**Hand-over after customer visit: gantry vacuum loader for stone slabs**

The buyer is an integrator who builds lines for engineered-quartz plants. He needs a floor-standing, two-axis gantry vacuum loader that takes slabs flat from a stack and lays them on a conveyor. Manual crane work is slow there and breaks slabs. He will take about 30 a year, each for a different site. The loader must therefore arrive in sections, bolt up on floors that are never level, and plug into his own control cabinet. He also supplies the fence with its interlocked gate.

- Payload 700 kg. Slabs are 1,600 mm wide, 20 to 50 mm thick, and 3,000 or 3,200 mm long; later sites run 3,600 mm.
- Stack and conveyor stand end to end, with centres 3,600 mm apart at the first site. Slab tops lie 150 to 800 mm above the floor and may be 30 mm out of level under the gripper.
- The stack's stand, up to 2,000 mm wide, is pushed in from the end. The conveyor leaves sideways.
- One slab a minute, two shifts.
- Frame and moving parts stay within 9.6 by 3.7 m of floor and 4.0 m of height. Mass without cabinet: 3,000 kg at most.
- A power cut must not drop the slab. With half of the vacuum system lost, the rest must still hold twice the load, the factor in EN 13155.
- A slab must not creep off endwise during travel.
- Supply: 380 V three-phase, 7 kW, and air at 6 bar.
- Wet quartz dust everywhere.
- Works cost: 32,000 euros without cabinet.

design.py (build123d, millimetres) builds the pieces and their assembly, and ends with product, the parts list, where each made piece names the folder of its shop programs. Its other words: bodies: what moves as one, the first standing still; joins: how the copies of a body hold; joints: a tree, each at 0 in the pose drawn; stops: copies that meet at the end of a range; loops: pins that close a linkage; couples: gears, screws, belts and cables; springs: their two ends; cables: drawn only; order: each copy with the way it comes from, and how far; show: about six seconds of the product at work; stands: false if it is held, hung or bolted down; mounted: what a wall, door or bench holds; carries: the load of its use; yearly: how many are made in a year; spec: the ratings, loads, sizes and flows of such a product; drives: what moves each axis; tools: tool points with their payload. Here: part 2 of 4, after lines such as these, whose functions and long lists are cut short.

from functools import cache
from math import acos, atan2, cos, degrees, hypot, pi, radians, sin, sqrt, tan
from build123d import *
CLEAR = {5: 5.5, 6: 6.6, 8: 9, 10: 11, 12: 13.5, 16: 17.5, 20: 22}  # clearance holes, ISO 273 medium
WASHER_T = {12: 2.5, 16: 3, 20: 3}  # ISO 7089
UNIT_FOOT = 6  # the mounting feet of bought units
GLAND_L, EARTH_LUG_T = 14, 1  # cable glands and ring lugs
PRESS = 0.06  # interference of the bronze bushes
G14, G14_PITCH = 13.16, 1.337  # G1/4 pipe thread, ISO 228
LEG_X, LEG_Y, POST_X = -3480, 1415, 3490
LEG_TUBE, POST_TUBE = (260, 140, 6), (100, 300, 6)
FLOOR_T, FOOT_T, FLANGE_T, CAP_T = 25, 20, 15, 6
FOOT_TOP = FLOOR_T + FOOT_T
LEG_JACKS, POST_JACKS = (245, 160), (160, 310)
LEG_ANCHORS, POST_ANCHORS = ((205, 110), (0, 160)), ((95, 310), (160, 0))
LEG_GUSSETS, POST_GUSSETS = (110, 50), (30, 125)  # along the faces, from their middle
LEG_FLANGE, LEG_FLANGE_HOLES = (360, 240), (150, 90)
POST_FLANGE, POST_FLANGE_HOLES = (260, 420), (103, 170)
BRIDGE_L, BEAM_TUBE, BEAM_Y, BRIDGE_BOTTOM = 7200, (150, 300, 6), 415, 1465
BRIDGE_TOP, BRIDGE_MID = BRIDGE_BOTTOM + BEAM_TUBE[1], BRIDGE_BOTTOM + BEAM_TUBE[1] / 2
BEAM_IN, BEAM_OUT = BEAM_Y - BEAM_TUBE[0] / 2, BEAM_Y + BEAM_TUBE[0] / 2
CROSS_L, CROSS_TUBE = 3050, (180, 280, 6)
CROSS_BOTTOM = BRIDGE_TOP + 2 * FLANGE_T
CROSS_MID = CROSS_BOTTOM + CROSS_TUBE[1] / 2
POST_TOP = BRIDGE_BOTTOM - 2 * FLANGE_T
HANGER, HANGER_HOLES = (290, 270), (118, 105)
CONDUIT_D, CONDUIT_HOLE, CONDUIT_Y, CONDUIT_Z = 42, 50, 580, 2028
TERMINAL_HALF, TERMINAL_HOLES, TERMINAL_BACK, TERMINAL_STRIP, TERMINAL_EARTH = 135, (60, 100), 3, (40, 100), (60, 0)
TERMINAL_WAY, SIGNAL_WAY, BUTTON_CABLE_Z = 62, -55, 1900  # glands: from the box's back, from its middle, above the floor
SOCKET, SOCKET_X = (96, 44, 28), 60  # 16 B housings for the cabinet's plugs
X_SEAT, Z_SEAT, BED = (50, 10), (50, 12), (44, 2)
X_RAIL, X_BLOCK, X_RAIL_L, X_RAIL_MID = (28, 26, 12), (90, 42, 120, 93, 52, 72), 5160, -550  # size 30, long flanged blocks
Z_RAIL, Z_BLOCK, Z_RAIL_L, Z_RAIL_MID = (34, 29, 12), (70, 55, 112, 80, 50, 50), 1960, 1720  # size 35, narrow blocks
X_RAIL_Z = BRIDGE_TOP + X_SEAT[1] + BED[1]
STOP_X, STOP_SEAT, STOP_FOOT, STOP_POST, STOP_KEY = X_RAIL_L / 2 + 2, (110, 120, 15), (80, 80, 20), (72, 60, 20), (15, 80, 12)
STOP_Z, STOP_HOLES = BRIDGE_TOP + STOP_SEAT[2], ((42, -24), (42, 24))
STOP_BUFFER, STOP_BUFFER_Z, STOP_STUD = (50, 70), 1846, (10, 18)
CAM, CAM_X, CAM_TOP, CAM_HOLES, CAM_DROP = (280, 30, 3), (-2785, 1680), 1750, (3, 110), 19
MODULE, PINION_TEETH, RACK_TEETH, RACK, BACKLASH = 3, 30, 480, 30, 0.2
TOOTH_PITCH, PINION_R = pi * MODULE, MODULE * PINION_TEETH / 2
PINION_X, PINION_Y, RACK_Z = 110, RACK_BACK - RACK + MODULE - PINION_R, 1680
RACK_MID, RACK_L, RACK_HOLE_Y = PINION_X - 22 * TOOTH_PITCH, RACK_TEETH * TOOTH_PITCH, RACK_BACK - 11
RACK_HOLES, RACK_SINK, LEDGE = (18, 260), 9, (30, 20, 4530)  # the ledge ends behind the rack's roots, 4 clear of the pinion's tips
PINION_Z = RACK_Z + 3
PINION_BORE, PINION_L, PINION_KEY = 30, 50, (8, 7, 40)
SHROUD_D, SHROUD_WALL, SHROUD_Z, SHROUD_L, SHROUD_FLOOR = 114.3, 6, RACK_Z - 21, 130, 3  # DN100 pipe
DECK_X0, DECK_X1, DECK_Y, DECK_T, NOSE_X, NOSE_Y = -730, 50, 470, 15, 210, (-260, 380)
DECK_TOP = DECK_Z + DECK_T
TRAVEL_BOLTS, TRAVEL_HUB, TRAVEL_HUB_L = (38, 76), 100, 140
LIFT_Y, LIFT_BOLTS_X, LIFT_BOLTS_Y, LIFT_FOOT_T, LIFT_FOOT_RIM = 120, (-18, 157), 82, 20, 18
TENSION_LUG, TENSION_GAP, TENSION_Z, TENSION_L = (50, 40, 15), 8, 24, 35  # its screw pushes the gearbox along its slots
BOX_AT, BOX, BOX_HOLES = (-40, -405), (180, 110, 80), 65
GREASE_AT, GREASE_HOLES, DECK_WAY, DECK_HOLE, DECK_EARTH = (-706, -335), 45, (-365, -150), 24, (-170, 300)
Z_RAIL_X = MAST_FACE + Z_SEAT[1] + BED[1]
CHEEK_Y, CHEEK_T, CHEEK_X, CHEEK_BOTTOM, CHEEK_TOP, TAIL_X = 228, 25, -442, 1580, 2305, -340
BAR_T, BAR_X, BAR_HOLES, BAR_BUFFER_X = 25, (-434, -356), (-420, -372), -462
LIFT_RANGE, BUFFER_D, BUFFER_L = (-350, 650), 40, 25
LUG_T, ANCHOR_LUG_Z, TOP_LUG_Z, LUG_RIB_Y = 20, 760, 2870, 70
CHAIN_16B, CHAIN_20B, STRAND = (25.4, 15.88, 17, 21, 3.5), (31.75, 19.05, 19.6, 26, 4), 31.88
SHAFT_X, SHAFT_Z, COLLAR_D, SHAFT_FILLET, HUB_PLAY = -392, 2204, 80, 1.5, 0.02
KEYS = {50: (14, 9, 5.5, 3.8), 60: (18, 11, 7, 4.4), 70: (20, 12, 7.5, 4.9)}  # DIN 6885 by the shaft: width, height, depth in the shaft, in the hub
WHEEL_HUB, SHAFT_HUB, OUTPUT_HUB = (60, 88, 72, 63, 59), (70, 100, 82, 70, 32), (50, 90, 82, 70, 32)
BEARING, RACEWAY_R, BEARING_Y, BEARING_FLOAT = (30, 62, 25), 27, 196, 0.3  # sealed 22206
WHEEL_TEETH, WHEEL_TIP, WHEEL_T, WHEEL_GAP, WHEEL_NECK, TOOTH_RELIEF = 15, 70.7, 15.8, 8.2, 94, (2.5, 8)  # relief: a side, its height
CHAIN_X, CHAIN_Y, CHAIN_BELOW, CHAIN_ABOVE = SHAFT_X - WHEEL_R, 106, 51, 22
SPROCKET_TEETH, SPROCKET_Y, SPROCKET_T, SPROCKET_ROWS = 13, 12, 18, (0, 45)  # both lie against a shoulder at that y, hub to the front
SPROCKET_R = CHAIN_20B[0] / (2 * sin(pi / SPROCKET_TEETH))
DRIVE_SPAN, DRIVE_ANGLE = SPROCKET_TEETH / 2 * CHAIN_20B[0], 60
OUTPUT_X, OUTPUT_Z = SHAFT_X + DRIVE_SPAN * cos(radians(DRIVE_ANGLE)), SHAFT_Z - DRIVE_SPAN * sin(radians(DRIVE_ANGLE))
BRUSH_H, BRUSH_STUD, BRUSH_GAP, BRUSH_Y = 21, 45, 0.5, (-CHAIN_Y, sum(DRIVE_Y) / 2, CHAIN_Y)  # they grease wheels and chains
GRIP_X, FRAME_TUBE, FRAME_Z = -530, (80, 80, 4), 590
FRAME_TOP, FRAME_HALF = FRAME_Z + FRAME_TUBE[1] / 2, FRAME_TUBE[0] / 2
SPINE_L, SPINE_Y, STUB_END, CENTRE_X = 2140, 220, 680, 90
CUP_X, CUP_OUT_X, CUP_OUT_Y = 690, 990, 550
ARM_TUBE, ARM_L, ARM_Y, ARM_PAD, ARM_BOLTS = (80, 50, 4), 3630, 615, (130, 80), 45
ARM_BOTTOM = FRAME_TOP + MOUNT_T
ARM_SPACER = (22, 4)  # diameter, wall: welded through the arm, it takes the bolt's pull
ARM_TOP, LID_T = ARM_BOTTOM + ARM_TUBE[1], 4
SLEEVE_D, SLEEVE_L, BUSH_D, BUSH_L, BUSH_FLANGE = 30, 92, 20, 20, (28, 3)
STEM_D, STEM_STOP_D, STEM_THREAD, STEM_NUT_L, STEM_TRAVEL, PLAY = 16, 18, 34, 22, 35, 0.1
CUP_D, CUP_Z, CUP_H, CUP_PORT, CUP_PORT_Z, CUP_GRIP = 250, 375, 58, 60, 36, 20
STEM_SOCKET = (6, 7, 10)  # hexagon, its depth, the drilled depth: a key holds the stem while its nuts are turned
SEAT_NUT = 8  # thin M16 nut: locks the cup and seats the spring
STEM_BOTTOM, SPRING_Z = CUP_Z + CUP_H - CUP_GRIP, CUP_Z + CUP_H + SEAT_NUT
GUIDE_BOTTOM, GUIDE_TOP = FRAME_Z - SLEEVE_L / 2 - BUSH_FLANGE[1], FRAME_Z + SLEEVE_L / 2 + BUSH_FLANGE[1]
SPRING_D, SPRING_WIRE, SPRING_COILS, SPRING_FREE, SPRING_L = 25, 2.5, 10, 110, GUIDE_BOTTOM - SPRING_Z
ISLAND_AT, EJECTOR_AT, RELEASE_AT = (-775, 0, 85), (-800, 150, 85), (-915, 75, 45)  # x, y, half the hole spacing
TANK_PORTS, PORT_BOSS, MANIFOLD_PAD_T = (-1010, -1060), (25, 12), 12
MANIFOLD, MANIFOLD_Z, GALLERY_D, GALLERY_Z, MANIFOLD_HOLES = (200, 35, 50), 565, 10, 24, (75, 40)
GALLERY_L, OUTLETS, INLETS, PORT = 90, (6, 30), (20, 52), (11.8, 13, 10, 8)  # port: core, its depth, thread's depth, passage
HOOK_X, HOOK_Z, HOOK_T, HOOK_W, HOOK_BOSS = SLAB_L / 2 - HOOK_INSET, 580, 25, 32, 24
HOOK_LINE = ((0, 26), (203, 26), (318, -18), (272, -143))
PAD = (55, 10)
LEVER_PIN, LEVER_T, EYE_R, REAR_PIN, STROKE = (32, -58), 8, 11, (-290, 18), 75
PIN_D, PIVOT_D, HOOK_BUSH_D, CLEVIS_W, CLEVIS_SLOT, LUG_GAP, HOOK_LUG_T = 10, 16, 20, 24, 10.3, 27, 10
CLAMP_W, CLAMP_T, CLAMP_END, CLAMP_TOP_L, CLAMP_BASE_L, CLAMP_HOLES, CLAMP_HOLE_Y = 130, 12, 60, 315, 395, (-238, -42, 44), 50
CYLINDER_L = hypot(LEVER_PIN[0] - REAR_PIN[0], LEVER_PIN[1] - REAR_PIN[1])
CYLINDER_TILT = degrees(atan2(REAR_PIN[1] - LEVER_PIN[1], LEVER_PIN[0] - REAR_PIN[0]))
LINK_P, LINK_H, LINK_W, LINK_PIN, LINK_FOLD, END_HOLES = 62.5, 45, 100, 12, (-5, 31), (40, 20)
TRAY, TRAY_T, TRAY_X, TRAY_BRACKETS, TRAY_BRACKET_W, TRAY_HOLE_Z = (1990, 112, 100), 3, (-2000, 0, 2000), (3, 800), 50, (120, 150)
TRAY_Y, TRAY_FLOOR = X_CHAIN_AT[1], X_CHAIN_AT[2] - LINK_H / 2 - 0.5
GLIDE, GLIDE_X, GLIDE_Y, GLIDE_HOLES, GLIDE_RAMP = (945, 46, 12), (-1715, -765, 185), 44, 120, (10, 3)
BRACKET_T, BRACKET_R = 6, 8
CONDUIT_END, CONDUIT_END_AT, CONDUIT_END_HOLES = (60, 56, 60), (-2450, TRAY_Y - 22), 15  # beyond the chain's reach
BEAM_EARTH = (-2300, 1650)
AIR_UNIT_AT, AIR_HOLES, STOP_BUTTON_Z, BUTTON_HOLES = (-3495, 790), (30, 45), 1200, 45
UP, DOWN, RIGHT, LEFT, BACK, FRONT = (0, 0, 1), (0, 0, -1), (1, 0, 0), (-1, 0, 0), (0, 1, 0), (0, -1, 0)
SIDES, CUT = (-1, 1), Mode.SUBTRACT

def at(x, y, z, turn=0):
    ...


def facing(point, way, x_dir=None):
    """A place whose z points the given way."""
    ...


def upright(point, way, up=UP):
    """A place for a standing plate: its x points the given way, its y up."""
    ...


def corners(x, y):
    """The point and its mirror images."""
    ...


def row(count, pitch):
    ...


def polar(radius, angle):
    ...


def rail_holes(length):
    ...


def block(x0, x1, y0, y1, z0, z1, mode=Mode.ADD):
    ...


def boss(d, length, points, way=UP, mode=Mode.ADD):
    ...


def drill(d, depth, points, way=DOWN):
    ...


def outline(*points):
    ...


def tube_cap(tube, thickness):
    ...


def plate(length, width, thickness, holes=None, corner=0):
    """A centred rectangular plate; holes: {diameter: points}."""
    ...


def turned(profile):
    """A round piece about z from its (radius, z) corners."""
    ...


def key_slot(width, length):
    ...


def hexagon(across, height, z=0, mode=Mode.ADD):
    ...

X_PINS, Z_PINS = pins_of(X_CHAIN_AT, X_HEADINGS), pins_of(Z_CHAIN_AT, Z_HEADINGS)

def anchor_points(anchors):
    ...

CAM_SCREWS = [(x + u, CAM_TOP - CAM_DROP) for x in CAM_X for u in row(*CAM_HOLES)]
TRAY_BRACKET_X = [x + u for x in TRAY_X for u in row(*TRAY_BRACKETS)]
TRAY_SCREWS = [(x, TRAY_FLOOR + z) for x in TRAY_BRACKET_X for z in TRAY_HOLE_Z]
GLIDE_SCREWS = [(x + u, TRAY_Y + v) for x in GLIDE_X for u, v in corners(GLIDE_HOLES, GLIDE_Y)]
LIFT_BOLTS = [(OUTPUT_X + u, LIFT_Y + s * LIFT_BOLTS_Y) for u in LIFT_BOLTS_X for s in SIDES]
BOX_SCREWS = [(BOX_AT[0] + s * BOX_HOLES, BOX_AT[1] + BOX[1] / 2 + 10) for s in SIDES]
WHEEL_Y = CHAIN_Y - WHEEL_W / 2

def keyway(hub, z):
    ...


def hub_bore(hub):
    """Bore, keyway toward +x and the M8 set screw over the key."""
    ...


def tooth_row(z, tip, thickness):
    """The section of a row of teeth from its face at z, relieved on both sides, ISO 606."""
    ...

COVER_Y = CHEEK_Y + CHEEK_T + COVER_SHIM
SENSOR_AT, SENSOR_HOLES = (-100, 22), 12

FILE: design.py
def make_arm_spacer():
    with BuildPart() as part:
        boss(ARM_SPACER[0], ARM_TUBE[1], [(0, 0, 0)])
        Hole(ARM_SPACER[0] / 2 - ARM_SPACER[1])
    return part.part


def make_arm_cap():
    return tube_cap(ARM_TUBE, LID_T)


def make_guide_sleeve():
    with BuildPart() as part:
        Cylinder(SLEEVE_D / 2, SLEEVE_L)
        Hole(BUSH_D / 2)
        chamfer(part.edges().filter_by(GeomType.CIRCLE).group_by(SortBy.RADIUS)[0], 0.5)
    return part.part


BUSH_PROFILE = ((BUSH_D / 2 - 0.5, -BUSH_L), ((BUSH_D + PRESS) / 2, 1 - BUSH_L), ((BUSH_D + PRESS) / 2, 0), (BUSH_FLANGE[0] / 2, 0),
    (BUSH_FLANGE[0] / 2, BUSH_FLANGE[1]))


def make_guide_bush():
    return turned([(STEM_D / 2, -BUSH_L), *BUSH_PROFILE, (STEM_D / 2, BUSH_FLANGE[1])])


STEM_STOP, STEM_SHOULDER = GUIDE_BOTTOM - STEM_TRAVEL - STEM_BOTTOM, GUIDE_TOP - STEM_BOTTOM
STEM_L, STEM_R = STEM_SHOULDER + STEM_NUT_L, (STEM_D - PLAY) / 2
STEM_LOWER = ((6.7, 0), (8, 1.3), (8, STEM_THREAD - 4), (6.7, STEM_THREAD - 4), (6.7, STEM_THREAD), (STEM_STOP_D / 2, STEM_THREAD))
STEM_UPPER = ((4.9, STEM_L), (6, STEM_L - 1.1), (6, STEM_SHOULDER + 3), (4.9, STEM_SHOULDER + 3), (4.9, STEM_SHOULDER), (STEM_R - 0.3, STEM_SHOULDER),
    (STEM_R, STEM_SHOULDER - 0.3), (STEM_R, STEM_STOP), (STEM_STOP_D / 2, STEM_STOP))


def make_cup_stem():
    """M16 into the cup, M12 for the nut that it hangs on; the thick part ends the spring travel."""
    across, deep, drilled = STEM_SOCKET
    with BuildPart() as part:
        add(turned([(0, 0), *STEM_LOWER, *STEM_UPPER[::-1], (0, STEM_L)]))
        drill(across - 0.1, drilled, [(0, 0, STEM_L)])
        hexagon(across, deep, STEM_L - deep, CUT)
    return part.part


def make_cup_spring():
    with BuildPart() as part:
        boss(SPRING_D, SPRING_L, [(0, 0, 0)])
        Hole(SPRING_D / 2 - SPRING_WIRE)
    return part.part


def make_manifold():
    """A gallery from each end, one for each circuit, with a wall between them: three outlets below and two ports above; all G1/4."""
    length, width, height = MANIFOLD
    with BuildPart() as part:
        block(-length / 2, length / 2, -width / 2, width / 2, 0, height)
        for s in SIDES:
            drill(GALLERY_D, GALLERY_L, [(s * length / 2, 0, GALLERY_Z)], (-s, 0, 0))
            with Locations(facing((s * (length / 2 - GALLERY_L), 0, GALLERY_Z), (-s, 0, 0))):  # the drill's point
                Cone(GALLERY_D / 2, 0, 0.3 * GALLERY_D, align=(Align.CENTER, Align.CENTER, Align.MIN), mode=CUT)
        for points, way, depth in manifold_ports():
            drill(PORT[3], depth, points, way)
            drill(PORT[0], PORT[1], points, way)
            drill(G14, PORT[2], points, way)
        drill(CLEAR[6], width, [(s * MANIFOLD_HOLES[0], -width / 2, MANIFOLD_HOLES[1]) for s in SIDES], BACK)
    return part.part


def manifold_ports():
    length, _, height = MANIFOLD
    ends = [([(s * length / 2, 0, GALLERY_Z)], (-s, 0, 0), GALLERY_L) for s in SIDES]
    return [*ends, ([(x, 0, 0) for x in row(*OUTLETS)], UP, GALLERY_Z), ([(s * x, 0, height) for s in SIDES for x in INLETS], DOWN, height - GALLERY_Z)]


CLAMP_BOLTS = [(u, s * CLAMP_HOLE_Y) for u in CLAMP_HOLES for s in SIDES]
LUG_H = ARM_BOTTOM - CLAMP_T - HOOK_Z


def clamp_plate(length, hole):
    return plate(length, CLAMP_W, CLAMP_T, {hole: [(u - CLAMP_END + length / 2, v) for u, v in CLAMP_BOLTS]}, 5)


def make_clamp_plate():
    return clamp_plate(CLAMP_TOP_L, CLEAR[10])


def make_hook_base():
    return clamp_plate(CLAMP_BASE_L, 10)


def eye_plate(radius, hole, thickness, left, right):
    """A lug round a reamed eye; its sides run from the eye's rim to the two corners of its welded edge."""
    def touch(corner, side):
        return polar(radius, degrees(atan2(corner[1], corner[0])) + side * degrees(acos(radius / hypot(*corner))))

    a, b = touch(left, 1), touch(right, -1)
    with BuildPart() as part:
        with BuildSketch():
            with BuildLine():
                Polyline(b, right, left, a)
                ThreePointArc(a, (0, -radius), b)
            make_face()
        extrude(amount=thickness / 2, both=True)
        Hole(hole / 2)
    return part.part


def make_hook_lug():
    return eye_plate(20, PIVOT_D, HOOK_LUG_T, (-28, LUG_H), (28, LUG_H))


def make_cylinder_lug():
    return eye_plate(EYE_R, PIN_D, LEVER_T, (-38, LUG_H - REAR_PIN[1]), (12, LUG_H - REAR_PIN[1]))


def make_hook_lever():
    high = HOOK_LINE[0][1] - HOOK_W / 2 - LEVER_PIN[1]
    return eye_plate(EYE_R, PIN_D, LEVER_T, (-4, high), (22, high))


def hook_edge(side):
    """The hook's middle line set off to one side, with mitred corners."""
    ways = [(Vector(b) - Vector(a)).normalized() for a, b in zip(HOOK_LINE, HOOK_LINE[1:])]
    normals = [Vector(-w.Y, w.X) for w in (ways[0], *ways, ways[-1])]
    return [Vector(p) + (m + n) * (side * HOOK_W / 2 / (1 + m.dot(n))) for p, m, n in zip(HOOK_LINE, normals, normals[1:])]


def make_hook():
    upper = hook_edge(1)
    with BuildPart() as part:
        with BuildSketch():
            add(outline((-HOOK_BOSS, 0), (-HOOK_BOSS, upper[0].Y - 16), (-8, upper[0].Y), *upper[1:], *hook_edge(-1)[::-1], (0, 0)))
            Circle(HOOK_BOSS)
        extrude(amount=HOOK_T / 2, both=True)
        Hole(HOOK_BUSH_D / 2)
    return part.part


def make_hook_pad():
    return plate(PAD[0], HOOK_T, PAD[1], corner=3)


HOOK_BUSH_PROFILE = ((HOOK_BUSH_D / 2 - 0.5, HOOK_T / 2), ((HOOK_BUSH_D + PRESS) / 2, HOOK_T / 2 - 1), ((HOOK_BUSH_D + PRESS) / 2, -HOOK_T / 2))


def make_hook_bush():
    return turned([(PIVOT_D / 2, HOOK_T / 2), *HOOK_BUSH_PROFILE, (PIVOT_D / 2, -HOOK_T / 2)])


FORK_SPARE = 2  # a hook pin's clip goes in beside welded lugs at their thickest and painted
# Headed pins: diameter, grip, head, groove diameter and width for a DIN 6799 clip
HOOK_PIN, CLEVIS_PIN = (PIVOT_D, LUG_GAP + 2 * HOOK_LUG_T + FORK_SPARE, 22, 12, 1.35), (PIN_D, CLEVIS_W + 0.3, 14, 8, 1.05)


def pin_profile(d, grip, head, groove, width):
    r, tip = (d - PLAY) / 2, grip + width + 3
    return [(r - 0.8, tip), (r, tip - 0.8), (r, grip + width), (groove / 2, grip + width), (groove / 2, grip), (r, grip), (r, 0), (head / 2, 0), (head / 2, -4)]


def headed_pin(pin):
    profile = pin_profile(*pin)
    return turned([(0, profile[0][1]), *profile, (0, profile[-1][1])])


def make_hook_pin():
    return headed_pin(HOOK_PIN)


def make_clevis_pin():
    return headed_pin(CLEVIS_PIN)


# ---------------------------------------------------------------- bought: guides, gearing, motors
def rail_section(rail, play=0.0):
    w, h = rail[0] / 2 + play, rail[1] + play
    half = [(w, 0), (w, 7), (w - 4, 11), (w - 4, h - 11 - 2 * play), (w, h - 7 - 2 * play), (w, h - 2), (w - 2, h)]
    return outline(*half, *[(-y, z) for y, z in half[::-1]])


def profile_rail(rail, length):
    with BuildPart() as part:
        extrude(Plane.YZ * rail_section(rail), length / 2, both=True)
        drill(CLEAR[8], rail[1], [(x, 0, rail[1]) for x in rail_holes(length)])
        drill(14, rail[2], [(x, 0, rail[1]) for x in rail_holes(length)])
    return part.part


def ball_block(rail, size, screw, depth):
    """About the rail's underside; with end caps, wipers and a grease nipple."""
    width, height, length, body, along, across = size
    waist = min(width, 2 * rail[0] + 4) / 2
    with BuildPart() as part:
        block(-body / 2, body / 2, -width / 2, width / 2, height - 16, height)
        block(-body / 2, body / 2, -waist, waist, 6, height)
        block(-length / 2, length / 2, 1 - waist, waist - 1, 7, height - 2)
        boss(7, 10, [(length / 2, 0, (rail[1] + height) / 2 - 1)], RIGHT)
        extrude(Plane.YZ * rail_section(rail, 0.05), length, both=True, mode=CUT)
        drill(screw, depth, [(x, y, height) for x, y in corners(along / 2, across / 2)])
    return part.part


def make_travel_rail():
    return profile_rail(X_RAIL, X_RAIL_L)


def make_travel_block():
    return ball_block(X_RAIL, X_BLOCK, 10, 18)


def make_lift_rail():
    return profile_rail(Z_RAIL, Z_RAIL_L)


def make_lift_block():
    return ball_block(Z_RAIL, Z_BLOCK, 8, 12)


def make_rack():
    """Three butted lengths drawn as one"""
    tip, root, slope = -MODULE, 1.25 * MODULE, tan(radians(20))
    quarter = TOOTH_PITCH / 4 - BACKLASH / 4
    teeth = [(x + s * (quarter + y * slope), y) for x in row(RACK_TEETH, TOOTH_PITCH) for s, y in ((-1, root), (-1, tip), (1, tip), (1, root))]
    back, holes = RACK - MODULE, [(x, RACK_HOLE_Y - PINION_Y - PINION_R, RACK) for x in row(*RACK_HOLES)]
    with BuildPart() as part:
        extrude(outline((-RACK_L / 2, back), (-RACK_L / 2, root), *teeth, (RACK_L / 2, root), (RACK_L / 2, back)), RACK)
        drill(CLEAR[8], RACK, holes)
        drill(14, RACK_SINK, holes)
    return part.part


def make_pinion():
    base = PINION_R * cos(radians(20))

    def half_angle(r):
        roll = sqrt(max(r * r / base**2 - 1, 0))
        return degrees((TOOTH_PITCH - BACKLASH) / 4 / PINION_R + tan(radians(20)) - radians(20) - roll + atan2(roll, 1))

    flank = [(r, half_angle(r)) for r in (PINION_R - 1.25 * MODULE, base, PINION_R - 1.3, PINION_R, PINION_R + 1.5, PINION_R + MODULE)]
    with BuildPart() as part:
        extrude(outline(*[polar(r, 90 + 360 * i / PINION_TEETH + s * a) for i in range(PINION_TEETH) for s in SIDES for r, a in flank[::-s]]), RACK)
        boss(60, PINION_L, [(0, 0, 0)])
        Hole(PINION_BORE / 2)
        block(0, PINION_BORE / 2 + 3.3, -PINION_KEY[0] / 2, PINION_KEY[0] / 2, 0, PINION_L, CUT)
    return part.part


def parallel_key(width, height, length):
    with BuildPart() as part:
        extrude(key_slot(width, length), height)
    return part.part


def hub_key(hub):
    return parallel_key(*KEYS[hub[0]][:2], hub[3])


def make_wheel_key():
    return hub_key(WHEEL_HUB)


def make_shaft_key():
    return hub_key(SHAFT_HUB)


def make_sprocket_key():
    return hub_key(OUTPUT_HUB)


def make_pinion_key():
    return parallel_key(*PINION_KEY)


def glands(cables, way):
    """Cable glands on a box's wall; cables: (diameter, point)."""
    for d, point in cables:
        boss(d + 10, GLAND_L, [point], way)


def motor_gland(d, box, side, k):
    return d / 2 + 20, side * (box[1] / 2 - 6), 50 + 45 * k


def brake_motor(d, body, cowl, box, side, cables, eight_sided=False):
    """Along z from its flange: finned frame with its rating plate, fan cowl with a grille, terminal box toward +x with glands toward +y or -y, by side."""
    r = d / 2
    with BuildPart() as part:
        boss(d - 10, 14, [(0, 0, 0)])
        boss(d - 34, body, [(0, 0, 0)])
        with Locations((0, 0, (body + 22) / 2)), PolarLocations(r - 12, 24):
            Box(20, 5, body - 22)
        block(r - 25, r + box[2] - 14, 6 - box[1] / 2, box[1] / 2 - 6, 16, box[0] + 4)
        block(r + box[2] - 14, r + box[2], -box[1] / 2, box[1] / 2, 10, box[0] + 10)
        glands([(size, motor_gland(d, box, side, k)) for k, size in enumerate(cables)], (0, side, 0))
        block(-28, 28, -side * (r - 20), -side * r, body / 2 - 35, body / 2 + 35)
        with BuildSketch(Plane.XY.offset(body)) as section:
            if eight_sided:
                RegularPolygon(r, 8, major_radius=False, rotation=22.5)
                fillet(section.vertices(), 30)
            else:
                Circle(r)
        extrude(amount=cowl)
        fillet(part.edges().group_by(Axis.Z)[-1], 12)
        with BuildSketch(Plane.XY.offset(body + cowl)):
            for ring in range(int(r) - 20, 20, -14):
                Circle(ring)
                Circle(ring - 7, mode=CUT)
            with PolarLocations(0, 3):
                Rectangle(d, 6, mode=CUT)
        extrude(amount=-4, mode=CUT)
    return part.part


LIFT_MOTOR, TRAVEL_MOTOR = (190, 212, 150, (130, 120, 58), 1, (14, 8)), (176, 225, 155, (120, 110, 55), -1, (12,))
LIFT_MOTOR_AT, TRAVEL_MOTOR_AT, ENCODER_GLAND = (35, 0, 245), (-10, -140, 123), (60, 12, 326)
LIFT_FOOT = (LIFT_BOLTS_X[0] - LIFT_FOOT_RIM, LIFT_BOLTS_X[1] + LIFT_FOOT_RIM, LIFT_BOLTS_Y + LIFT_FOOT_RIM)


def make_lift_gearbox():
    """About its output axis, which lies along y."""
    foot = DECK_TOP - OUTPUT_Z
    with BuildPart() as part:
        with BuildSketch(Plane.XZ) as side:
            add(outline((-8, foot), (140, foot), (172, foot + 60), (172, 190), (150, 212), (-25, 212), (-25, 60), (-8, 40)))
            Circle(76)
        extrude(amount=88, both=True)
        for s in SIDES:
            boss(120, 6, [(0, s * 88, 0)], (0, s, 0))
            block(85, 150, s * 88, s * 92, 20, 125)  # cover of the bevel stage
            boss(10, 3, [(x, s * 92, z) for x in (95, 140) for z in (30, 115)], (0, s, 0))
            boss(70, 5, [(110, s * 88, -30)], (0, s, 0))
            boss(26, 8, [(20, s * 88, 175)], (0, s, 0))
            for rib in ((45, 55, 35, 205), (-20, 50, 135, 145), (50, 165, 160, 170), (60, 140, -95, -85)):
                block(*rib[:2], s * 88, s * 93, *rib[2:])
        block(*LIFT_FOOT[:2], -LIFT_FOOT[2], LIFT_FOOT[2], foot, foot + LIFT_FOOT_T)
        block(LIFT_FOOT[0], 0, -20, 20, foot, foot + TENSION_Z + 12)
        boss(140, LIFT_MOTOR_AT[2] - 200, [(LIFT_MOTOR_AT[0], 0, 200)])
        drill(12, LIFT_FOOT_T, [(x - OUTPUT_X, y - LIFT_Y, foot) for x, y in LIFT_BOLTS], UP)
        drill(60.1, 160, [(0, -94, 0)], BACK)
        drill(80.2, 40.2, [(0, -20.1, 0)], BACK)
    return part.part


def make_lift_motor():
    return brake_motor(*LIFT_MOTOR, eight_sided=True)


def make_lift_output():
    """Along z from its shoulder out through the sprocket."""
    with BuildPart() as part:
        boss(OUTPUT_HUB[0] - HUB_PLAY, OUTPUT_HUB[2] - 1, [(0, 0, 0)])
        boss(60, LIFT_Y - SPROCKET_Y + 60, [(0, 0, 0)], DOWN)
        boss(80, 40, [(0, 0, SPROCKET_Y - LIFT_Y - 20)])
        keyway(OUTPUT_HUB, OUTPUT_HUB[2] / 2)
        drill(16, 36, [(0, 0, OUTPUT_HUB[2] - 1)])
    return part.part


def make_travel_gearbox():
    """Stands on its flange; the output goes down through a bearing hub, the encoder sits in the box on top."""
    with BuildPart() as part:
        with BuildSketch():
            RectangleRounded(190, 190, 20)
        extrude(amount=22)
        boss(150, 40, [(0, 0, 0)])
        boss(TRAVEL_HUB, TRAVEL_HUB_L, [(0, 0, 0)], DOWN)
        with BuildSketch(Plane.XY.offset(35)):
            with Locations((-50, 0)):
                RectangleRounded(300, 200, 30)
        extrude(amount=245)
        boss(130, -TRAVEL_MOTOR_AT[1] - 90, [(TRAVEL_MOTOR_AT[0], -90, TRAVEL_MOTOR_AT[2])], FRONT)
        with Locations(facing((-145, -100, 215), FRONT) * at(0, 0, 0, 45)):  # square bearing cover, on its corner
            Box(52, 52, 16)
        boss(24, 14, [(-145, -100, 215)], FRONT)
        boss(44, 6, [(-145, -100, 105)], FRONT)
        boss(24, 14, [(x, -70, 280) for x in (-170, 75)])
        block(-60, 60, -40, 70, 280, 375)
        glands([(8, ENCODER_GLAND)], RIGHT)
        block(-195, -60, -20, 70, 280, 318)
        drill(12, 20, [(x, y, 0) for x, y in corners(*TRAVEL_BOLTS)], UP)
        drill(40.1, TRAVEL_HUB_L + 160, [(0, 0, -TRAVEL_HUB_L)], UP)
        drill(70.2, 40.2, [(0, 0, 99.9)], UP)
    return part.part


def make_travel_motor():
    return brake_motor(*TRAVEL_MOTOR)


def make_travel_output():
    """Along z from the pinion's lower face."""
    drop = DECK_TOP - PINION_Z
    with BuildPart() as part:
        boss(PINION_BORE - 0.02, PINION_L, [(0, 0, 1)])
        boss(40, drop + 150 - PINION_L, [(0, 0, PINION_L)])
        boss(70, 40, [(0, 0, drop + 100)])
        extrude(Plane((PINION_BORE / 2 - 4, 0, PINION_L / 2), BACK, RIGHT) * key_slot(*PINION_KEY[::2]), 4, mode=CUT)
        drill(10, 24, [(0, 0, 1)], UP)
    return part.part


def raceway(radius, mode):
    with Locations((0, 0, BEARING[2] / 2)):
        Sphere(radius, mode=mode)


def make_bearing_inner():
    """Rollers and seals are drawn as part of this ring"""
    with BuildPart() as part:
        boss(BEARING[1], BEARING[2], [(0, 0, 0)])
        raceway(RACEWAY_R - 0.02, Mode.INTERSECT)
        Hole(BEARING[0] / 2)
    return part.part


def make_bearing_outer():
    with BuildPart() as part:
        boss(BEARING[1], BEARING[2], [(0, 0, 0)])
        raceway(RACEWAY_R, CUT)
    return part.part


def sprocket(hub, first_gap):
    """A row of teeth for each of the two chains."""
    roller, tip = CHAIN_20B[1] / 2 + 0.2, SPROCKET_R + 7
    rows = [p for z in SPROCKET_ROWS for p in ((hub[1] / 2, z), *tooth_row(z, tip, SPROCKET_T), (hub[1] / 2, z + SPROCKET_T))]
    with BuildPart() as part:
        add(turned([(0, 0), *rows[1:], (hub[1] / 2, hub[2]), (0, hub[2])]))
        with BuildSketch():
            with PolarLocations(SPROCKET_R, SPROCKET_TEETH, first_gap):
                Circle(roller)
                add(outline((-3.3, -9.1), (10, -14), (10, 14), (-3.3, 9.1)))
        extrude(amount=hub[2], mode=CUT)
        hub_bore(hub)
    return part.part


def make_sprocket():
    return sprocket(OUTPUT_HUB, DRIVE_ANGLE + 90)


def make_shaft_sprocket():
    return sprocket(SHAFT_HUB, -DRIVE_ANGLE - 90)


def roller_chain(chain, pins, closed, strands=(0,)):
    """In the XY plane through its pins; the first link is an outer one."""
    pitch, roller, inner, height, thick = chain
    links = list(zip(pins, pins[1:] + pins[:closed]))
    with BuildPart() as part:
        plates = []
        for i, (a, b) in enumerate(links):
            for z in (strand + s * (inner / 2 + thick * (1.5 - i % 2)) for strand in strands for s in SIDES):
                middle = Location(((a[0] + b[0]) / 2, (a[1] + b[1]) / 2, z), degrees(atan2(b[1] - a[1], b[0] - a[0])))
                plates.append(middle * chain_plate(pitch, height - 2 + 2 * (i % 2), thick))
        rollers = [Pos(*p, z) * chain_pin(roller, inner + 1) for p in (pins if closed else pins[1:-1]) for z in strands]
        add([*plates, *[Pos(p) * chain_pin(8, 2 * max(strands) + inner + 4 * thick + 3) for p in pins], *rollers])
    return part.part


@cache
def chain_plate(pitch, height, thick):
    with BuildPart() as part:
        with BuildSketch():
            SlotCenterToCenter(pitch, height)
        extrude(amount=thick / 2, both=True)
    return part.part.solid()


@cache
def chain_pin(d, length):
    return Solid.make_cylinder(d / 2, length, Plane.XY.offset(-length / 2))


def make_lift_chain():
    return roller_chain(CHAIN_16B, [(i * CHAIN_16B[0], 0) for i in range(-CHAIN_BELOW, CHAIN_ABOVE + 1)], False, row(2, STRAND))


def make_drive_chain():
    """From the upper sprocket's centre along +x to the lower one's."""
    def pin(t):
        if t < SPROCKET_TEETH / 2:
            return polar(SPROCKET_R, 90 + 360 * t / SPROCKET_TEETH)
        return (t - SPROCKET_TEETH / 2) * CHAIN_20B[0], -SPROCKET_R

    half = [pin(t) for t in range(SPROCKET_TEETH)]
    return roller_chain(CHAIN_20B, half + [(DRIVE_SPAN - x, -y) for x, y in half], True)


ANCHOR_BLOCK, ANCHOR_L = 60, 175


def make_chain_anchor():
    """Along z from the chain's last pin: a tongue for each strand, block, M16 tension bolt."""
    with BuildPart() as part:
        for y in row(2, STRAND):
            block(-10, 10, y - 11.9, y + 11.9, -10, 20)
        block(-15, 15, -32, 32, 14, ANCHOR_BLOCK)
        boss(16, ANCHOR_L - 14, [(0, 0, 14)])
        drill(8, 64, [(0, -32, 0)], BACK)
    return part.part


def buffer(d, length, stud):
    with BuildPart() as part:
        boss(d, length, [(0, 0, 0)])
        fillet(part.edges().group_by(Axis.Z)[-1], 5)
        boss(*stud, [(0, 0, 0)], DOWN)
    return part.part


def make_lift_buffer():
    return buffer(BUFFER_D, BUFFER_L, (8, 12))


def make_travel_buffer():
    return buffer(*STOP_BUFFER, STOP_STUD)


def make_grease_brush():
    """Hangs by its hollow M10 stud, through which it is fed."""
    with BuildPart() as part:
        block(-8, 8, -33, 33, -10, 0)
        block(-5, 5, -31, 31, -BRUSH_H, -10)
        boss(10, BRUSH_STUD, [(0, 0, 0)])
    return part.part


# ---------------------------------------------------------------- bought: energy chains
LINK_R, LINK_WALL = LINK_H / 2, 4.6


def link_cheeks(x, outer, pinned):
    """The two round-ended cheeks about a hinge; they reach toward +x if outer, else toward -x."""
    y0, y1 = (LINK_W / 2 - LINK_WALL, LINK_W / 2) if outer else (LINK_W / 2 - 2 * LINK_WALL - 0.3, LINK_W / 2 - LINK_WALL - 0.3)
    with BuildSketch(mode=Mode.PRIVATE) as cheek:
        with Locations((x, 0)):
            Circle(LINK_R)
            Rectangle(LINK_R + 3, LINK_H, align=(Align.MIN if outer else Align.MAX, Align.CENTER))
    for y in (y1, -y0):
        extrude(Plane.XZ.offset(-y) * cheek.sketch, y1 - y0, dir=FRONT)
    if pinned:
        for s in SIDES:
            boss(LINK_PIN, LINK_W / 2 - y0, [(x, s * y0, 0)], (0, s, 0))


def make_chain_link():
    with BuildPart() as part:
        link_cheeks(0, True, False)
        link_cheeks(LINK_P, False, True)
        for s in SIDES:
            block(LINK_R + 2, LINK_P - LINK_R - 2, s * (LINK_W / 2 - 2 * LINK_WALL - 0.3), s * LINK_W / 2, -LINK_R, LINK_R)
            block(LINK_R + 2, LINK_P - LINK_R - 2, -LINK_W / 2, LINK_W / 2, s * (LINK_R - 4), s * LINK_R)
        drill(LINK_PIN + 0.4, LINK_W, [(0, -LINK_W / 2, 0)], BACK)
    return part.part


def end_foot(way):
    """The foot of an end bracket, on the -z side, with two M6 inserts."""
    for s in SIDES:
        block(way * (LINK_R + 2), way * 55, s * (LINK_W / 2 - 2 * LINK_WALL - 0.3), s * LINK_W / 2, -LINK_R, LINK_R)
    block(way * (LINK_R + 2), way * 55, -LINK_W / 2, LINK_W / 2, -LINK_R - 0.5, 10 - LINK_R)
    drill(6, 10.5, [(way * END_HOLES[0], s * END_HOLES[1], -LINK_R - 0.5) for s in SIDES], UP)


def make_fixed_end():
    with BuildPart() as part:
        link_cheeks(0, False, True)
        end_foot(-1)
    return part.part


def make_moving_end():
    with BuildPart() as part:
        link_cheeks(0, True, False)
        end_foot(1)
        drill(LINK_PIN + 0.4, LINK_W, [(0, -LINK_W / 2, 0)], BACK)
    return part.part


# ---------------------------------------------------------------- bought: air and vacuum
def make_cup_plate():
    """From the lip's face up; the hub holds a ball swivel."""
    r = CUP_D / 2
    with BuildPart() as part:
        add(turned([(0, 14), (r - 3, 14), (r - 3, 17), (r - 6, 17), (r - 6, 20), (r - 3, 20), (r - 3, 24), (r - 8, 27), (42, 33), (38, 40), (24, 42),
            (22, CUP_H), (0, CUP_H)]))
        boss(28, 16, [(CUP_PORT, 0, 20)])
        drill(16, 24, [(0, 0, CUP_H)])
        drill(G14, 10, [(CUP_PORT, 0, CUP_PORT_Z)])
        drill(9, CUP_PORT_Z, [(CUP_PORT, 0, CUP_PORT_Z)])
    return part.part


def make_cup_lip():
    """Stretched over the plate's rim, its bead in the groove."""
    r = CUP_D / 2
    return turned([(r - 6, 0), (r + 2, 0), (r + 1, 6), (r - 1, 12), (r - 1, 20), (r - 6, 20), (r - 6, 17), (r - 3, 17), (r - 3, 14), (r - 24, 14), (r - 22, 9),
        (r - 10, 6)])


def make_hose_fitting():
    with BuildPart() as part:
        hexagon(17, 8)
        boss(16, 24, [(0, 0, 0)])
        boss(G14, 8, [(0, 0, 0)], DOWN)
        drill(8, 32, [(0, 0, 24)])
        drill(10.2, 14, [(0, 0, 24)])
    return part.part


def make_cup_elbow():
    with BuildPart() as part:
        hexagon(17, 8)
        boss(16, 28, [(0, 0, 0)])
        boss(16, 26, [(0, 0, 19)], RIGHT)
        boss(G14, 8, [(0, 0, 0)], DOWN)
        drill(8, 30, [(0, 0, -8)], UP)
        drill(10.2, 26, [(26, 0, 19)], LEFT)
    return part.part


def make_port_plug():
    with BuildPart() as part:
        hexagon(17, 6)
        boss(G14, 8, [(0, 0, 0)], DOWN)
    return part.part


def make_vacuum_switch():
    with BuildPart() as part:
        hexagon(17, 10)
        boss(28, 40, [(0, 0, 10)])
        boss(G14, 8, [(0, 0, 0)], DOWN)
    return part.part


def unit_foot(half, width):
    """A mounting foot along x for two M6 screws."""
    block(-half - 8, half + 8, -width / 2, width / 2, 0, UNIT_FOOT)
    drill(CLEAR[6], UNIT_FOOT, [(s * half, 0, UNIT_FOOT) for s in SIDES])


def make_valve_island():
    """Four slices: two ejector supplies, and the hooks of each end."""
    with BuildPart() as part:
        unit_foot(ISLAND_AT[2], 70)
        block(-72, 72, -45, 45, 0, 45)
        for x in row(4, 34):
            block(x - 15, x + 15, -40, 40, 45, 90)
            block(x - 13, x + 13, -40, -8, 90, 125)
    return part.part


def make_ejector():
    with BuildPart() as part:
        unit_foot(EJECTOR_AT[2], 36)
        block(-70, 70, -22, 22, 0, 62)
        boss(36, 70, [(-25, 0, 62)])
    return part.part


def make_release_valve():
    """Bistable: it holds the vacuum without power. With its filter bowl."""
    with BuildPart() as part:
        unit_foot(RELEASE_AT[2], 50)
        block(-32, 32, -30, 30, 0, 60)
        block(-30, -4, -18, 18, 60, 105)
        boss(32, 70, [(15, 0, 60)])
    return part.part

def make_air_unit():
    """From the inlet at +x: filter, regulator with gauge, and mist separator with its drain; G1/2 ports. The wall is at y = 0."""
    with BuildPart() as part:
        block(-45, 45, -4, 0, -10, 56)
        block(-75, 75, -58, -4, -20, 20)
        for x, bowl in ((-50, 85), (0, 35), (50, 75)):
            boss(42, bowl, [(x, -32, -20)], DOWN)
        boss(8, 100, [(-50, -32, -20)], DOWN)
        boss(34, 45, [(0, -38, 20)])
        boss(16, 22, [(50, -36, 20)])
        boss(42, 22, [(0, -58, 0)], FRONT)
        drill(CLEAR[6], 4, [(s * AIR_HOLES[0], -4, AIR_HOLES[1]) for s in SIDES], BACK)
    return part.part


BARREL, PISTON_L, ROD_D = (20, 188, 45), 20, 12  # from, to, square: 32 bore


def clevis(x, back):
    """A fork about a pin at x, closed toward that side."""
    boss(2 * EYE_R, CLEVIS_W, [(x, -CLEVIS_W / 2, 0)], BACK)
    block(x, x + back, -CLEVIS_W / 2, CLEVIS_W / 2, -EYE_R, EYE_R)
    block(x - 0.85 * back, x + 0.85 * back, -CLEVIS_SLOT / 2, CLEVIS_SLOT / 2, -EYE_R, EYE_R, CUT)
    drill(PIN_D, CLEVIS_W, [(x, -CLEVIS_W / 2, 0)], BACK)


def make_cylinder_barrel():
    """Along x from its rear pin; flow controls below."""
    start, end, side = BARREL
    with BuildPart() as part:
        clevis(0, start)
        for x in (start, end - 28):
            block(x, x + 28, -side / 2, side / 2, -side / 2, side / 2)
            boss(13, 20, [(x + 14, 0, -side / 2)], DOWN)
        boss(37, end - start, [(start, 0, 0)], RIGHT)
        boss(6, end - start, [(start, y, z) for y, z in corners(16.5, 16.5)], RIGHT)
        boss(26, 12, [(end, 0, 0)], RIGHT)
        drill(32, STROKE + PISTON_L, [(end - 32, 0, 0)], LEFT)
        drill(ROD_D + 0.1, 50, [(end + 12, 0, 0)], LEFT)
    return part.part


def make_cylinder_rod():
    piston = BARREL[1] - 32
    with BuildPart() as part:
        clevis(CYLINDER_L, -36)
        boss(ROD_D, CYLINDER_L - 36 - piston, [(piston, 0, 0)], RIGHT)
        boss(31.9, PISTON_L, [(piston, 0, 0)], LEFT)
    return part.part


# ---------------------------------------------------------------- bought: electrics
def make_proximity_switch():
    with BuildPart() as part:
        hexagon(24, 4)
        boss(18, 55, [(0, 0, 15)], DOWN)
    return part.part


def make_slab_sensor():
    with BuildPart() as part:
        block(-22, 22, -16, 16, 0, 22)
        drill(5, 12, [(s * SENSOR_HOLES, 0, 0) for s in SIDES], UP)
    return part.part


BOX_GLANDS = {
    FRONT: [(8, (x, -BOX[1] / 2, 35)) for x in (-15, 12)],  # travel switches
    BACK: [(12, (x, BOX[1] / 2, 35)) for x in (-30, 0)],  # both lift switches; signals in
    LEFT: [(12, (-BOX[0] / 2, -30, 20))],  # signals out
}


def make_junction_box():
    length, width, height = BOX
    with BuildPart() as part:
        block(-length / 2, length / 2, -width / 2, width / 2, 0, height - 15)
        block(-length / 2 - 2, length / 2 + 2, -width / 2 - 2, width / 2 + 2, height - 15, height)
        block(-BOX_HOLES - 10, BOX_HOLES + 10, 0, width / 2 + 20, 0, UNIT_FOOT)
        for way, cables in BOX_GLANDS.items():
            glands(cables, way)
        drill(CLEAR[6], UNIT_FOOT, [(x - BOX_AT[0], y - BOX_AT[1], UNIT_FOOT) for x, y in BOX_SCREWS])
    return part.part


TERMINAL_GLANDS = {
    RIGHT: [(d, (TERMINAL_HALF, z - CROSS_MID, TERMINAL_WAY)) for d, z in ((CONDUIT_D, CONDUIT_Z), (8, BUTTON_CABLE_Z))],  # motors; stop button
    LEFT: [(d, (-TERMINAL_HALF, SIGNAL_WAY, z)) for d, z in zip((12, 8, 8), (30, 58, 84))],  # signals; encoders
}


def make_terminal_box():
    """The base's connector: the cabinet's power and signal plugs go into the two keyed sockets below. Its back is at z = 0."""
    half, wall, (length, width, high) = TERMINAL_HALF, 4, SOCKET
    with BuildPart() as part:
        block(-half, half, -half, half + 5, 0, 125)
        block(wall - half, half - wall, wall - half, half + 5 - wall, TERMINAL_BACK, 125, CUT)
        block(-TERMINAL_STRIP[0], TERMINAL_STRIP[0], -half, half + 5, 0, TERMINAL_STRIP[1])  # terminal strips: 380 V on one side, signals on the other
        block(-half - 10, -half, 15, 65, 75, 100)  # the lid's latch
        for way, cables in TERMINAL_GLANDS.items():
            glands(cables, way)
            for d, point in cables:
                drill(d + 0.5, GLAND_L + wall, [Vector(point) - Vector(way) * wall], way)
        for s in SIDES:
            with Locations((s * SOCKET_X, -half - high / 2, TERMINAL_WAY)):
                Box(length, high, width)
            with Locations((s * SOCKET_X, 8 - half - high, TERMINAL_WAY)):
                Box(length - 14, 16, width - 10, mode=CUT)
            block(s * (SOCKET_X + 20), s * (SOCKET_X + 26), -half - high, -half, TERMINAL_WAY + 10, TERMINAL_WAY + width / 2)  # key
        drill(CLEAR[6], TERMINAL_BACK, [(x, y, TERMINAL_BACK) for x, y in (TERMINAL_EARTH, *corners(*TERMINAL_HOLES))])
    return part.part


def make_terminal_lid():
    with BuildPart() as part:
        block(-138, 138, -138, 140, 125, 140)
    return part.part


def make_earth_lug():
    """Its barrel lies along +x; the paint is masked under it."""
    with BuildPart() as part:
        boss(12, EARTH_LUG_T, [(0, 0, 0)])
        block(0, 12, -3, 3, 0, EARTH_LUG_T)
        block(10, 22, -3, 3, 0, 6)
        Hole(3.2)
    return part.part


def grommet(hole, wall, bore):
    """From the outer face of its wall, which lies toward -z."""
    r = hole / 2
    return turned([(bore / 2, 3), (r + 4, 3), (r + 4, 0), (r, 0), (r, -wall), (r + 1, -wall), (r - 1, -wall - 3), (bore / 2, -wall - 3)])


def make_conduit_grommet():
    return grommet(CONDUIT_HOLE, CROSS_TUBE[2], CONDUIT_D + 1)


def make_deck_grommet():
    return grommet(DECK_HOLE, DECK_T, 16)


def make_conduit_end():
    """Holds the conduit's end and grips the cables, which run on uncut through the energy chain"""
    length, width, height = CONDUIT_END
    with BuildPart() as part:
        block(-length / 2, length / 2, -width / 2, width / 2, 0, height)
        glands([(CONDUIT_D, (-length / 2, 0, height / 2))], LEFT)
        drill(6, 12, [(s * CONDUIT_END_HOLES, 0, 0) for s in SIDES], UP)
    return part.part


def make_stop_button():
    with BuildPart() as part:
        block(-53, 53, -12, 12, 0, UNIT_FOOT)
        block(-35, 35, -35, 35, 0, 55)
        boss(22, 70, [(0, 0, 0)])
        boss(40, 14, [(0, 0, 70)])
        drill(CLEAR[5], UNIT_FOOT, [(s * BUTTON_HOLES, 0, UNIT_FOOT) for s in SIDES])
    return part.part


def make_grease_block():
    with BuildPart() as part:
        unit_foot(GREASE_HOLES, 24)
        block(-35, 35, -15, 15, 0, 45)
        boss(10, 16, [(0, 0, 45)])
    return part.part


# ---------------------------------------------------------------- bought: fasteners
CAP_HEADS = {5: (8.5, 4), 6: (10, 5), 8: (13, 6), 10: (16, 8)}  # ISO 4762: head, key
HEX_HEADS = {6: (10, 4), 8: (13, 5.3), 10: (16, 6.4), 12: (18, 7.5), 16: (24, 10), 20: (30, 12.5)}  # ISO 4017: across flats, height
NUT_HEIGHTS = {"ISO4032": {10: 8.4, 16: 14.8, 20: 18}, "ISO4035": {16: SEAT_NUT}, "ISO7040": {12: 14.4, 20: 24}}
WASHERS = {12: (13, 24), 16: (17, 30), 20: (21, 37)}
CLIPS = {8: (16, 1), 12: (23, 1.3)}


@cache
def fastener(name):
    """A standard part from its name, such as ISO4762 M8x25."""
    standard, size = name.split()
    d, length = ([int(n) for n in size.lstrip("M").split("x")] + [0])[:2]
    with BuildPart() as part:
        if length:
            boss(d, length, [(0, 0, 0)], DOWN)
        if standard == "ISO4762":
            boss(CAP_HEADS[d][0], d, [(0, 0, 0)])
            with BuildSketch(Plane.XY.offset(d)):
                RegularPolygon(CAP_HEADS[d][1] / 2, 6, major_radius=False)
            extrude(amount=-0.55 * d, mode=CUT)
        elif standard == "ISO4026":
            with BuildSketch():
                RegularPolygon(d / 4, 6, major_radius=False)
            extrude(amount=-0.39 * length, mode=CUT)
        elif standard == "ISO4017":
            hexagon(*HEX_HEADS[d])
        elif standard in NUT_HEIGHTS:
            hexagon(HEX_HEADS[d][0], NUT_HEIGHTS[standard][d])
            Hole(d / 2)
        elif standard == "ISO7089":
            boss(WASHERS[d][1], WASHER_T[d], [(0, 0, 0)])
            Hole(WASHERS[d][0] / 2)
        elif standard == "DIN6799":
            boss(*CLIPS[d], [(0, 0, 0)])
            Hole(d / 2)
            block(0, d + 4, -0.42 * d, 0.42 * d, 0, 2, CUT)
    return part.part


# ---------------------------------------------------------------- where each copy stands
def foot_gussets(x, y, tube, along, z, up=UP):
    """Places on a leg's front and back faces, and on its two sides."""
    ends = [upright((x + s * along[0], y + t * tube[1] / 2, z), (0, t, 0), up) for t in SIDES for s in SIDES]
    return ends, [upright((x + t * tube[0] / 2, y + s * along[1], z), (t, 0, 0), up) for t in SIDES for s in SIDES]


def on_feet(leg, post):
    return [(LEG_X + u, s * LEG_Y + v) for s in SIDES for u, v in leg] + [(POST_X + u, v) for u, v in post]


def link_places(pins, headings):
    return [Location(pin, (0, -heading, 0)) for pin, heading in zip(pins, headings)]


def on_mast(y, z, x=Z_RAIL_X):
    return facing((x, y, z), RIGHT, UP)


LEGS = [(LEG_X, s * LEG_Y) for s in SIDES]
JACKS, ANCHORS = on_feet(corners(*LEG_JACKS), corners(*POST_JACKS)), on_feet(anchor_points(LEG_ANCHORS), anchor_points(POST_ANCHORS))
FLANGE_BOLTS = [
    *[(x + u, y + v, CROSS_BOTTOM) for x, y in LEGS for u, v in corners(*LEG_FLANGE_HOLES)],
    *[(LEG_X + u, s * BEAM_Y + v, CROSS_BOTTOM) for s in SIDES for u, v in corners(*HANGER_HOLES)],
    *[(POST_X + u, v, BRIDGE_BOTTOM) for u, v in corners(*POST_FLANGE_HOLES)],
]
POST_ENDS, POST_SIDES = foot_gussets(POST_X, 0, POST_TUBE, POST_GUSSETS, FOOT_TOP)
STOPS = [at(X_RAIL_MID + t * STOP_X, s * BEAM_Y, STOP_Z, 90 - 90 * t) for t in SIDES for s in SIDES]
BAR_Z = (CHEEK_BOTTOM - BAR_T, CHEEK_TOP)
STOP_LUG_Z = (BAR_Z[0] - BUFFER_L - LIFT_RANGE[1] - LUG_T, BAR_Z[1] + BAR_T + BUFFER_L - LIFT_RANGE[0])
SHAFT = facing((SHAFT_X, 0, SHAFT_Z), BACK)
OUTPUT = facing((OUTPUT_X, SPROCKET_Y, OUTPUT_Z), FRONT) * at(0, 0, 0, -2 * DRIVE_ANGLE)  # in step with the chains
PINION = at(PINION_X, PINION_Y, PINION_Z)
WHEELS = [facing((SHAFT_X, s * WHEEL_Y, SHAFT_Z), (0, s, 0)) for s in SIDES]
SHAFT_SPROCKET = facing((SHAFT_X, SPROCKET_Y, SHAFT_Z), FRONT)
HUBS = [*[(wheel, WHEEL_HUB) for wheel in WHEELS], (SHAFT_SPROCKET, SHAFT_HUB), (OUTPUT, OUTPUT_HUB)]
BEARINGS = [facing((SHAFT_X, s * BEARING_Y, SHAFT_Z), (0, s, 0)) for s in SIDES]
COVERS = [facing((SHAFT_X, s * COVER_Y, SHAFT_Z), (0, s, 0)) for s in SIDES]
BRUSHES = [at(SHAFT_X, y, SHAFT_Z + r + BRUSH_GAP + BRUSH_H) for y, r in zip(BRUSH_Y, (WHEEL_TIP, SPROCKET_R + CHAIN_20B[3] / 2, WHEEL_TIP))]
TENSION_X = OUTPUT_X + LIFT_FOOT[0]
SHROUD = at(PINION_X, PINION_Y, SHROUD_Z)
CHAIN_ENDS = [(SHAFT_Z - CHAIN_BELOW * CHAIN_16B[0], DOWN), (SHAFT_Z + CHAIN_ABOVE * CHAIN_16B[0], UP)]
CHAIN_FEET = [Location(X_PINS[0]), Location(Z_PINS[0]) * Location(Plane((0, 0, 0), UP, LEFT))]
CHAIN_HEADS = [facing(X_PINS[-1], UP, LEFT), facing(Z_PINS[-1], RIGHT, DOWN)]
CUPS = [(GRIP_X + t * x, s * y) for t in SIDES for x, y in ((CUP_X, SPINE_Y), (CUP_OUT_X, SPINE_Y), (CUP_X, CUP_OUT_Y)) for s in SIDES]
MANIFOLD_X = CUP_X - FRAME_HALF - MANIFOLD_PAD_T - MANIFOLD[1] / 2
MANIFOLDS = [at(GRIP_X + t * MANIFOLD_X, 0, MANIFOLD_Z, -90 * t) for t in SIDES]


def cup_place(x, y):
    """Each cup's port looks toward its manifold, past the stems between."""
    t, s = (1 if x > GRIP_X else -1), (1 if y > 0 else -1)
    aim = 25 if abs(y) > SPINE_Y else 60 if abs(x - GRIP_X) == CUP_X else 50
    return at(x, y, CUP_Z, degrees(atan2(-s * sin(radians(aim)), -t * cos(radians(aim)))))


CUP_PLACES = [cup_place(x, y) for x, y in CUPS]
ELBOWS = [cup * at(CUP_PORT, 0, CUP_PORT_Z) for cup in CUP_PLACES]
HOOKS = [at(GRIP_X + t * HOOK_X, s * ARM_Y, HOOK_Z, 90 - 90 * t) for t in SIDES for s in SIDES]
CYLINDER = Location((REAR_PIN[0], 0, REAR_PIN[1]), (0, CYLINDER_TILT, 0))
FINGER = (Vector(HOOK_LINE[-2]) - Vector(HOOK_LINE[-1])).normalized()
PAD_AT = hook_edge(-1)[-1] + FINGER * (PAD[0] / 2)
TERMINAL_CAP = facing((LEG_X, CROSS_L / 2 - CAP_T, CROSS_MID), BACK, LEFT)
EARTHS = [
    TERMINAL_CAP * at(*TERMINAL_EARTH, CAP_T + TERMINAL_BACK),
    at(*DECK_EARTH, DECK_TOP, 90),
    facing((BEAM_EARTH[0], BEAM_OUT, BEAM_EARTH[1]), BACK, LEFT),
]
SENSOR_CAP = facing((GRIP_X + CUP_X, LID_T - STUB_END, FRAME_Z), FRONT)
STOP_BUTTON = facing((LEG_X, LEG_TUBE[1] / 2 - LEG_Y, STOP_BUTTON_Z), BACK)
AIR_UNIT = at(AIR_UNIT_AT[0], -LEG_Y - LEG_TUBE[1] / 2, AIR_UNIT_AT[1])
STUBS = [(GRIP_X + t * CUP_X, s) for t in SIDES for s in SIDES]


def in_keyway(place, hub):
    return place * facing((hub[0] / 2 - KEYS[hub[0]][2], 0, hub[2] / 2), RIGHT)


def on_key(place, hub):
    """The place of a set screw 10 long whose tip bears on the key."""
    _, height, depth, _ = KEYS[hub[0]]
    return place * facing((hub[0] / 2 - depth + height + 10, 0, hub[4]), RIGHT)


def in_hooks(*places):
    return [hook * place for hook in HOOKS for place in places]


def across(point, grip):
    """A pin's place: from the near face of that grip, along +y."""
    return facing((point[0], -grip / 2, point[1]), BACK)


PLACES = {
    # legs and crossbeam
    "Leg floor plate": [at(x, y, 0) for x, y in LEGS],
    "Post floor plate": [at(POST_X, 0, 0)],
    "Leg foot": [at(x, y, FLOOR_T) for x, y in LEGS],
    "Post foot": [at(POST_X, 0, FLOOR_T)],
    "Near leg": [at(*LEGS[0], FOOT_TOP)],
    "Far leg": [at(*LEGS[1], FOOT_TOP)],
    "Post": [at(POST_X, 0, FOOT_TOP)],
    "Foot gusset": [p for x, y in LEGS for group in foot_gussets(x, y, LEG_TUBE, LEG_GUSSETS, FOOT_TOP) for p in group] + POST_SIDES,
    "Post gusset": POST_ENDS,
    "Hanger gusset": [p for s in SIDES for p in foot_gussets(LEG_X, s * BEAM_Y, CROSS_TUBE, (0, 60), CROSS_BOTTOM)[1]] + [p
        for group in foot_gussets(POST_X, 0, POST_TUBE, (POST_GUSSETS[0], 110), POST_TOP, DOWN) for p in group],
    "Flange gusset": [p for x, y in LEGS for p in foot_gussets(x, y, CROSS_TUBE, (0, 45), CROSS_BOTTOM)[1]],
    "Leg flange": [at(x, y, z) for z in (BRIDGE_TOP, BRIDGE_TOP + FLANGE_T) for x, y in LEGS],
    "Post flange": [at(POST_X, 0, z) for z in (POST_TOP, POST_TOP + FLANGE_T)],
    "Hanger plate": [at(LEG_X, s * BEAM_Y, z) for z in (BRIDGE_TOP, BRIDGE_TOP + FLANGE_T) for s in SIDES],
    "Crossbeam": [at(LEG_X, 0, CROSS_MID, 90)],
    "Crossbeam cap": [facing((LEG_X, CAP_T - CROSS_L / 2, CROSS_MID), FRONT)],
    "Terminal cap": [TERMINAL_CAP],
    "Foot bolt": [at(x, y, FOOT_TOP + WASHER_T[20]) for x, y in ANCHORS],
    "Foot washer": [at(x, y, FOOT_TOP) for x, y in ANCHORS],
    "Jack screw": [at(x, y, FLOOR_T + 70) for x, y in JACKS],
    "Jack nut": [at(x, y, FOOT_TOP) for x, y in JACKS],
    "Flange bolt": [at(*p) for p in FLANGE_BOLTS],
    "Flange nut": [facing((x, y, z - 2 * FLANGE_T), DOWN) for x, y, z in FLANGE_BOLTS],
    # bridge
    "Near beam": [at(0, -BEAM_Y, BRIDGE_MID)],
    "Far beam": [at(0, BEAM_Y, BRIDGE_MID)],
    "Near extension": [at(0, -BEAM_Y, BRIDGE_MID)],
    "Far extension": [at(0, BEAM_Y, BRIDGE_MID)],
    "Bridge tie": [at(x, 0, BRIDGE_MID, 90) for x in (LEG_X, POST_X)],
    "Beam cap": [facing((t * (BRIDGE_L / 2 - CAP_T), s * BEAM_Y, BRIDGE_MID), (t, 0, 0)) for t in SIDES for s in SIDES],
    "Travel seat": [at(X_RAIL_MID, s * BEAM_Y, BRIDGE_TOP) for s in SIDES],
    "Travel bed": [at(X_RAIL_MID, s * BEAM_Y, BRIDGE_TOP + X_SEAT[1]) for s in SIDES],
    "Rack ledge": [at(RACK_MID, BEAM_IN - LEDGE[0] / 2, RACK_Z - LEDGE[1])],
    "Travel rail": [at(X_RAIL_MID, s * BEAM_Y, X_RAIL_Z) for s in SIDES],
    "Travel rail screw": [at(X_RAIL_MID + x, s * BEAM_Y, X_RAIL_Z + X_RAIL[1] - X_RAIL[2]) for s in SIDES for x in rail_holes(X_RAIL_L)],
    "Rack": [at(RACK_MID, PINION_Y + PINION_R, RACK_Z)],
    "Rack screw": [at(RACK_MID + x, RACK_HOLE_Y, RACK_Z + RACK - RACK_SINK) for x in row(*RACK_HOLES)],
    "Stop seat": [stop * at(STOP_SEAT[0] / 2, 0, -STOP_SEAT[2]) for stop in STOPS],
    "Stop key": [stop * at(STOP_FOOT[0] + STOP_KEY[0] / 2, 0, 0) for stop in STOPS],
    "Stop foot": [stop * at(STOP_FOOT[0] / 2, 0, 0) for stop in STOPS],
    "Stop post": [stop * facing((0, 0, STOP_FOOT[2] + STOP_POST[0] / 2), RIGHT, UP) for stop in STOPS],
    "Stop washer": [stop * at(u, v, STOP_FOOT[2]) for stop in STOPS for u, v in STOP_HOLES],
    "Stop bolt": [stop * at(u, v, STOP_FOOT[2] + WASHER_T[12]) for stop in STOPS for u, v in STOP_HOLES],
    "Travel buffer": [stop * facing((0, 0, STOP_BUFFER_Z - STOP_Z), LEFT) for stop in STOPS],
    "Switch cam": [Location((x, -BEAM_OUT, CAM_TOP), (180, 0, 0)) for x in CAM_X],
    "Cam screw": [facing((x, -BEAM_OUT - CAM[2], z), FRONT) for x, z in CAM_SCREWS],
    "Tray": [at(x, TRAY_Y, TRAY_FLOOR) for x in TRAY_X if x],
    "Middle tray": [at(0, TRAY_Y, TRAY_FLOOR)],
    "Tray bracket": [at(x, BEAM_OUT, TRAY_FLOOR) for x in TRAY_BRACKET_X],
    "Tray screw": [facing((x, BEAM_OUT + BRACKET_T, z), BACK) for x, z in TRAY_SCREWS],
    "Glide bar": [upright((x, TRAY_Y + s * GLIDE_Y, TRAY_FLOOR), RIGHT) for x in GLIDE_X for s in SIDES],
    "Glide screw": [facing((x, y, TRAY_FLOOR - TRAY_T), DOWN) for x, y in GLIDE_SCREWS],
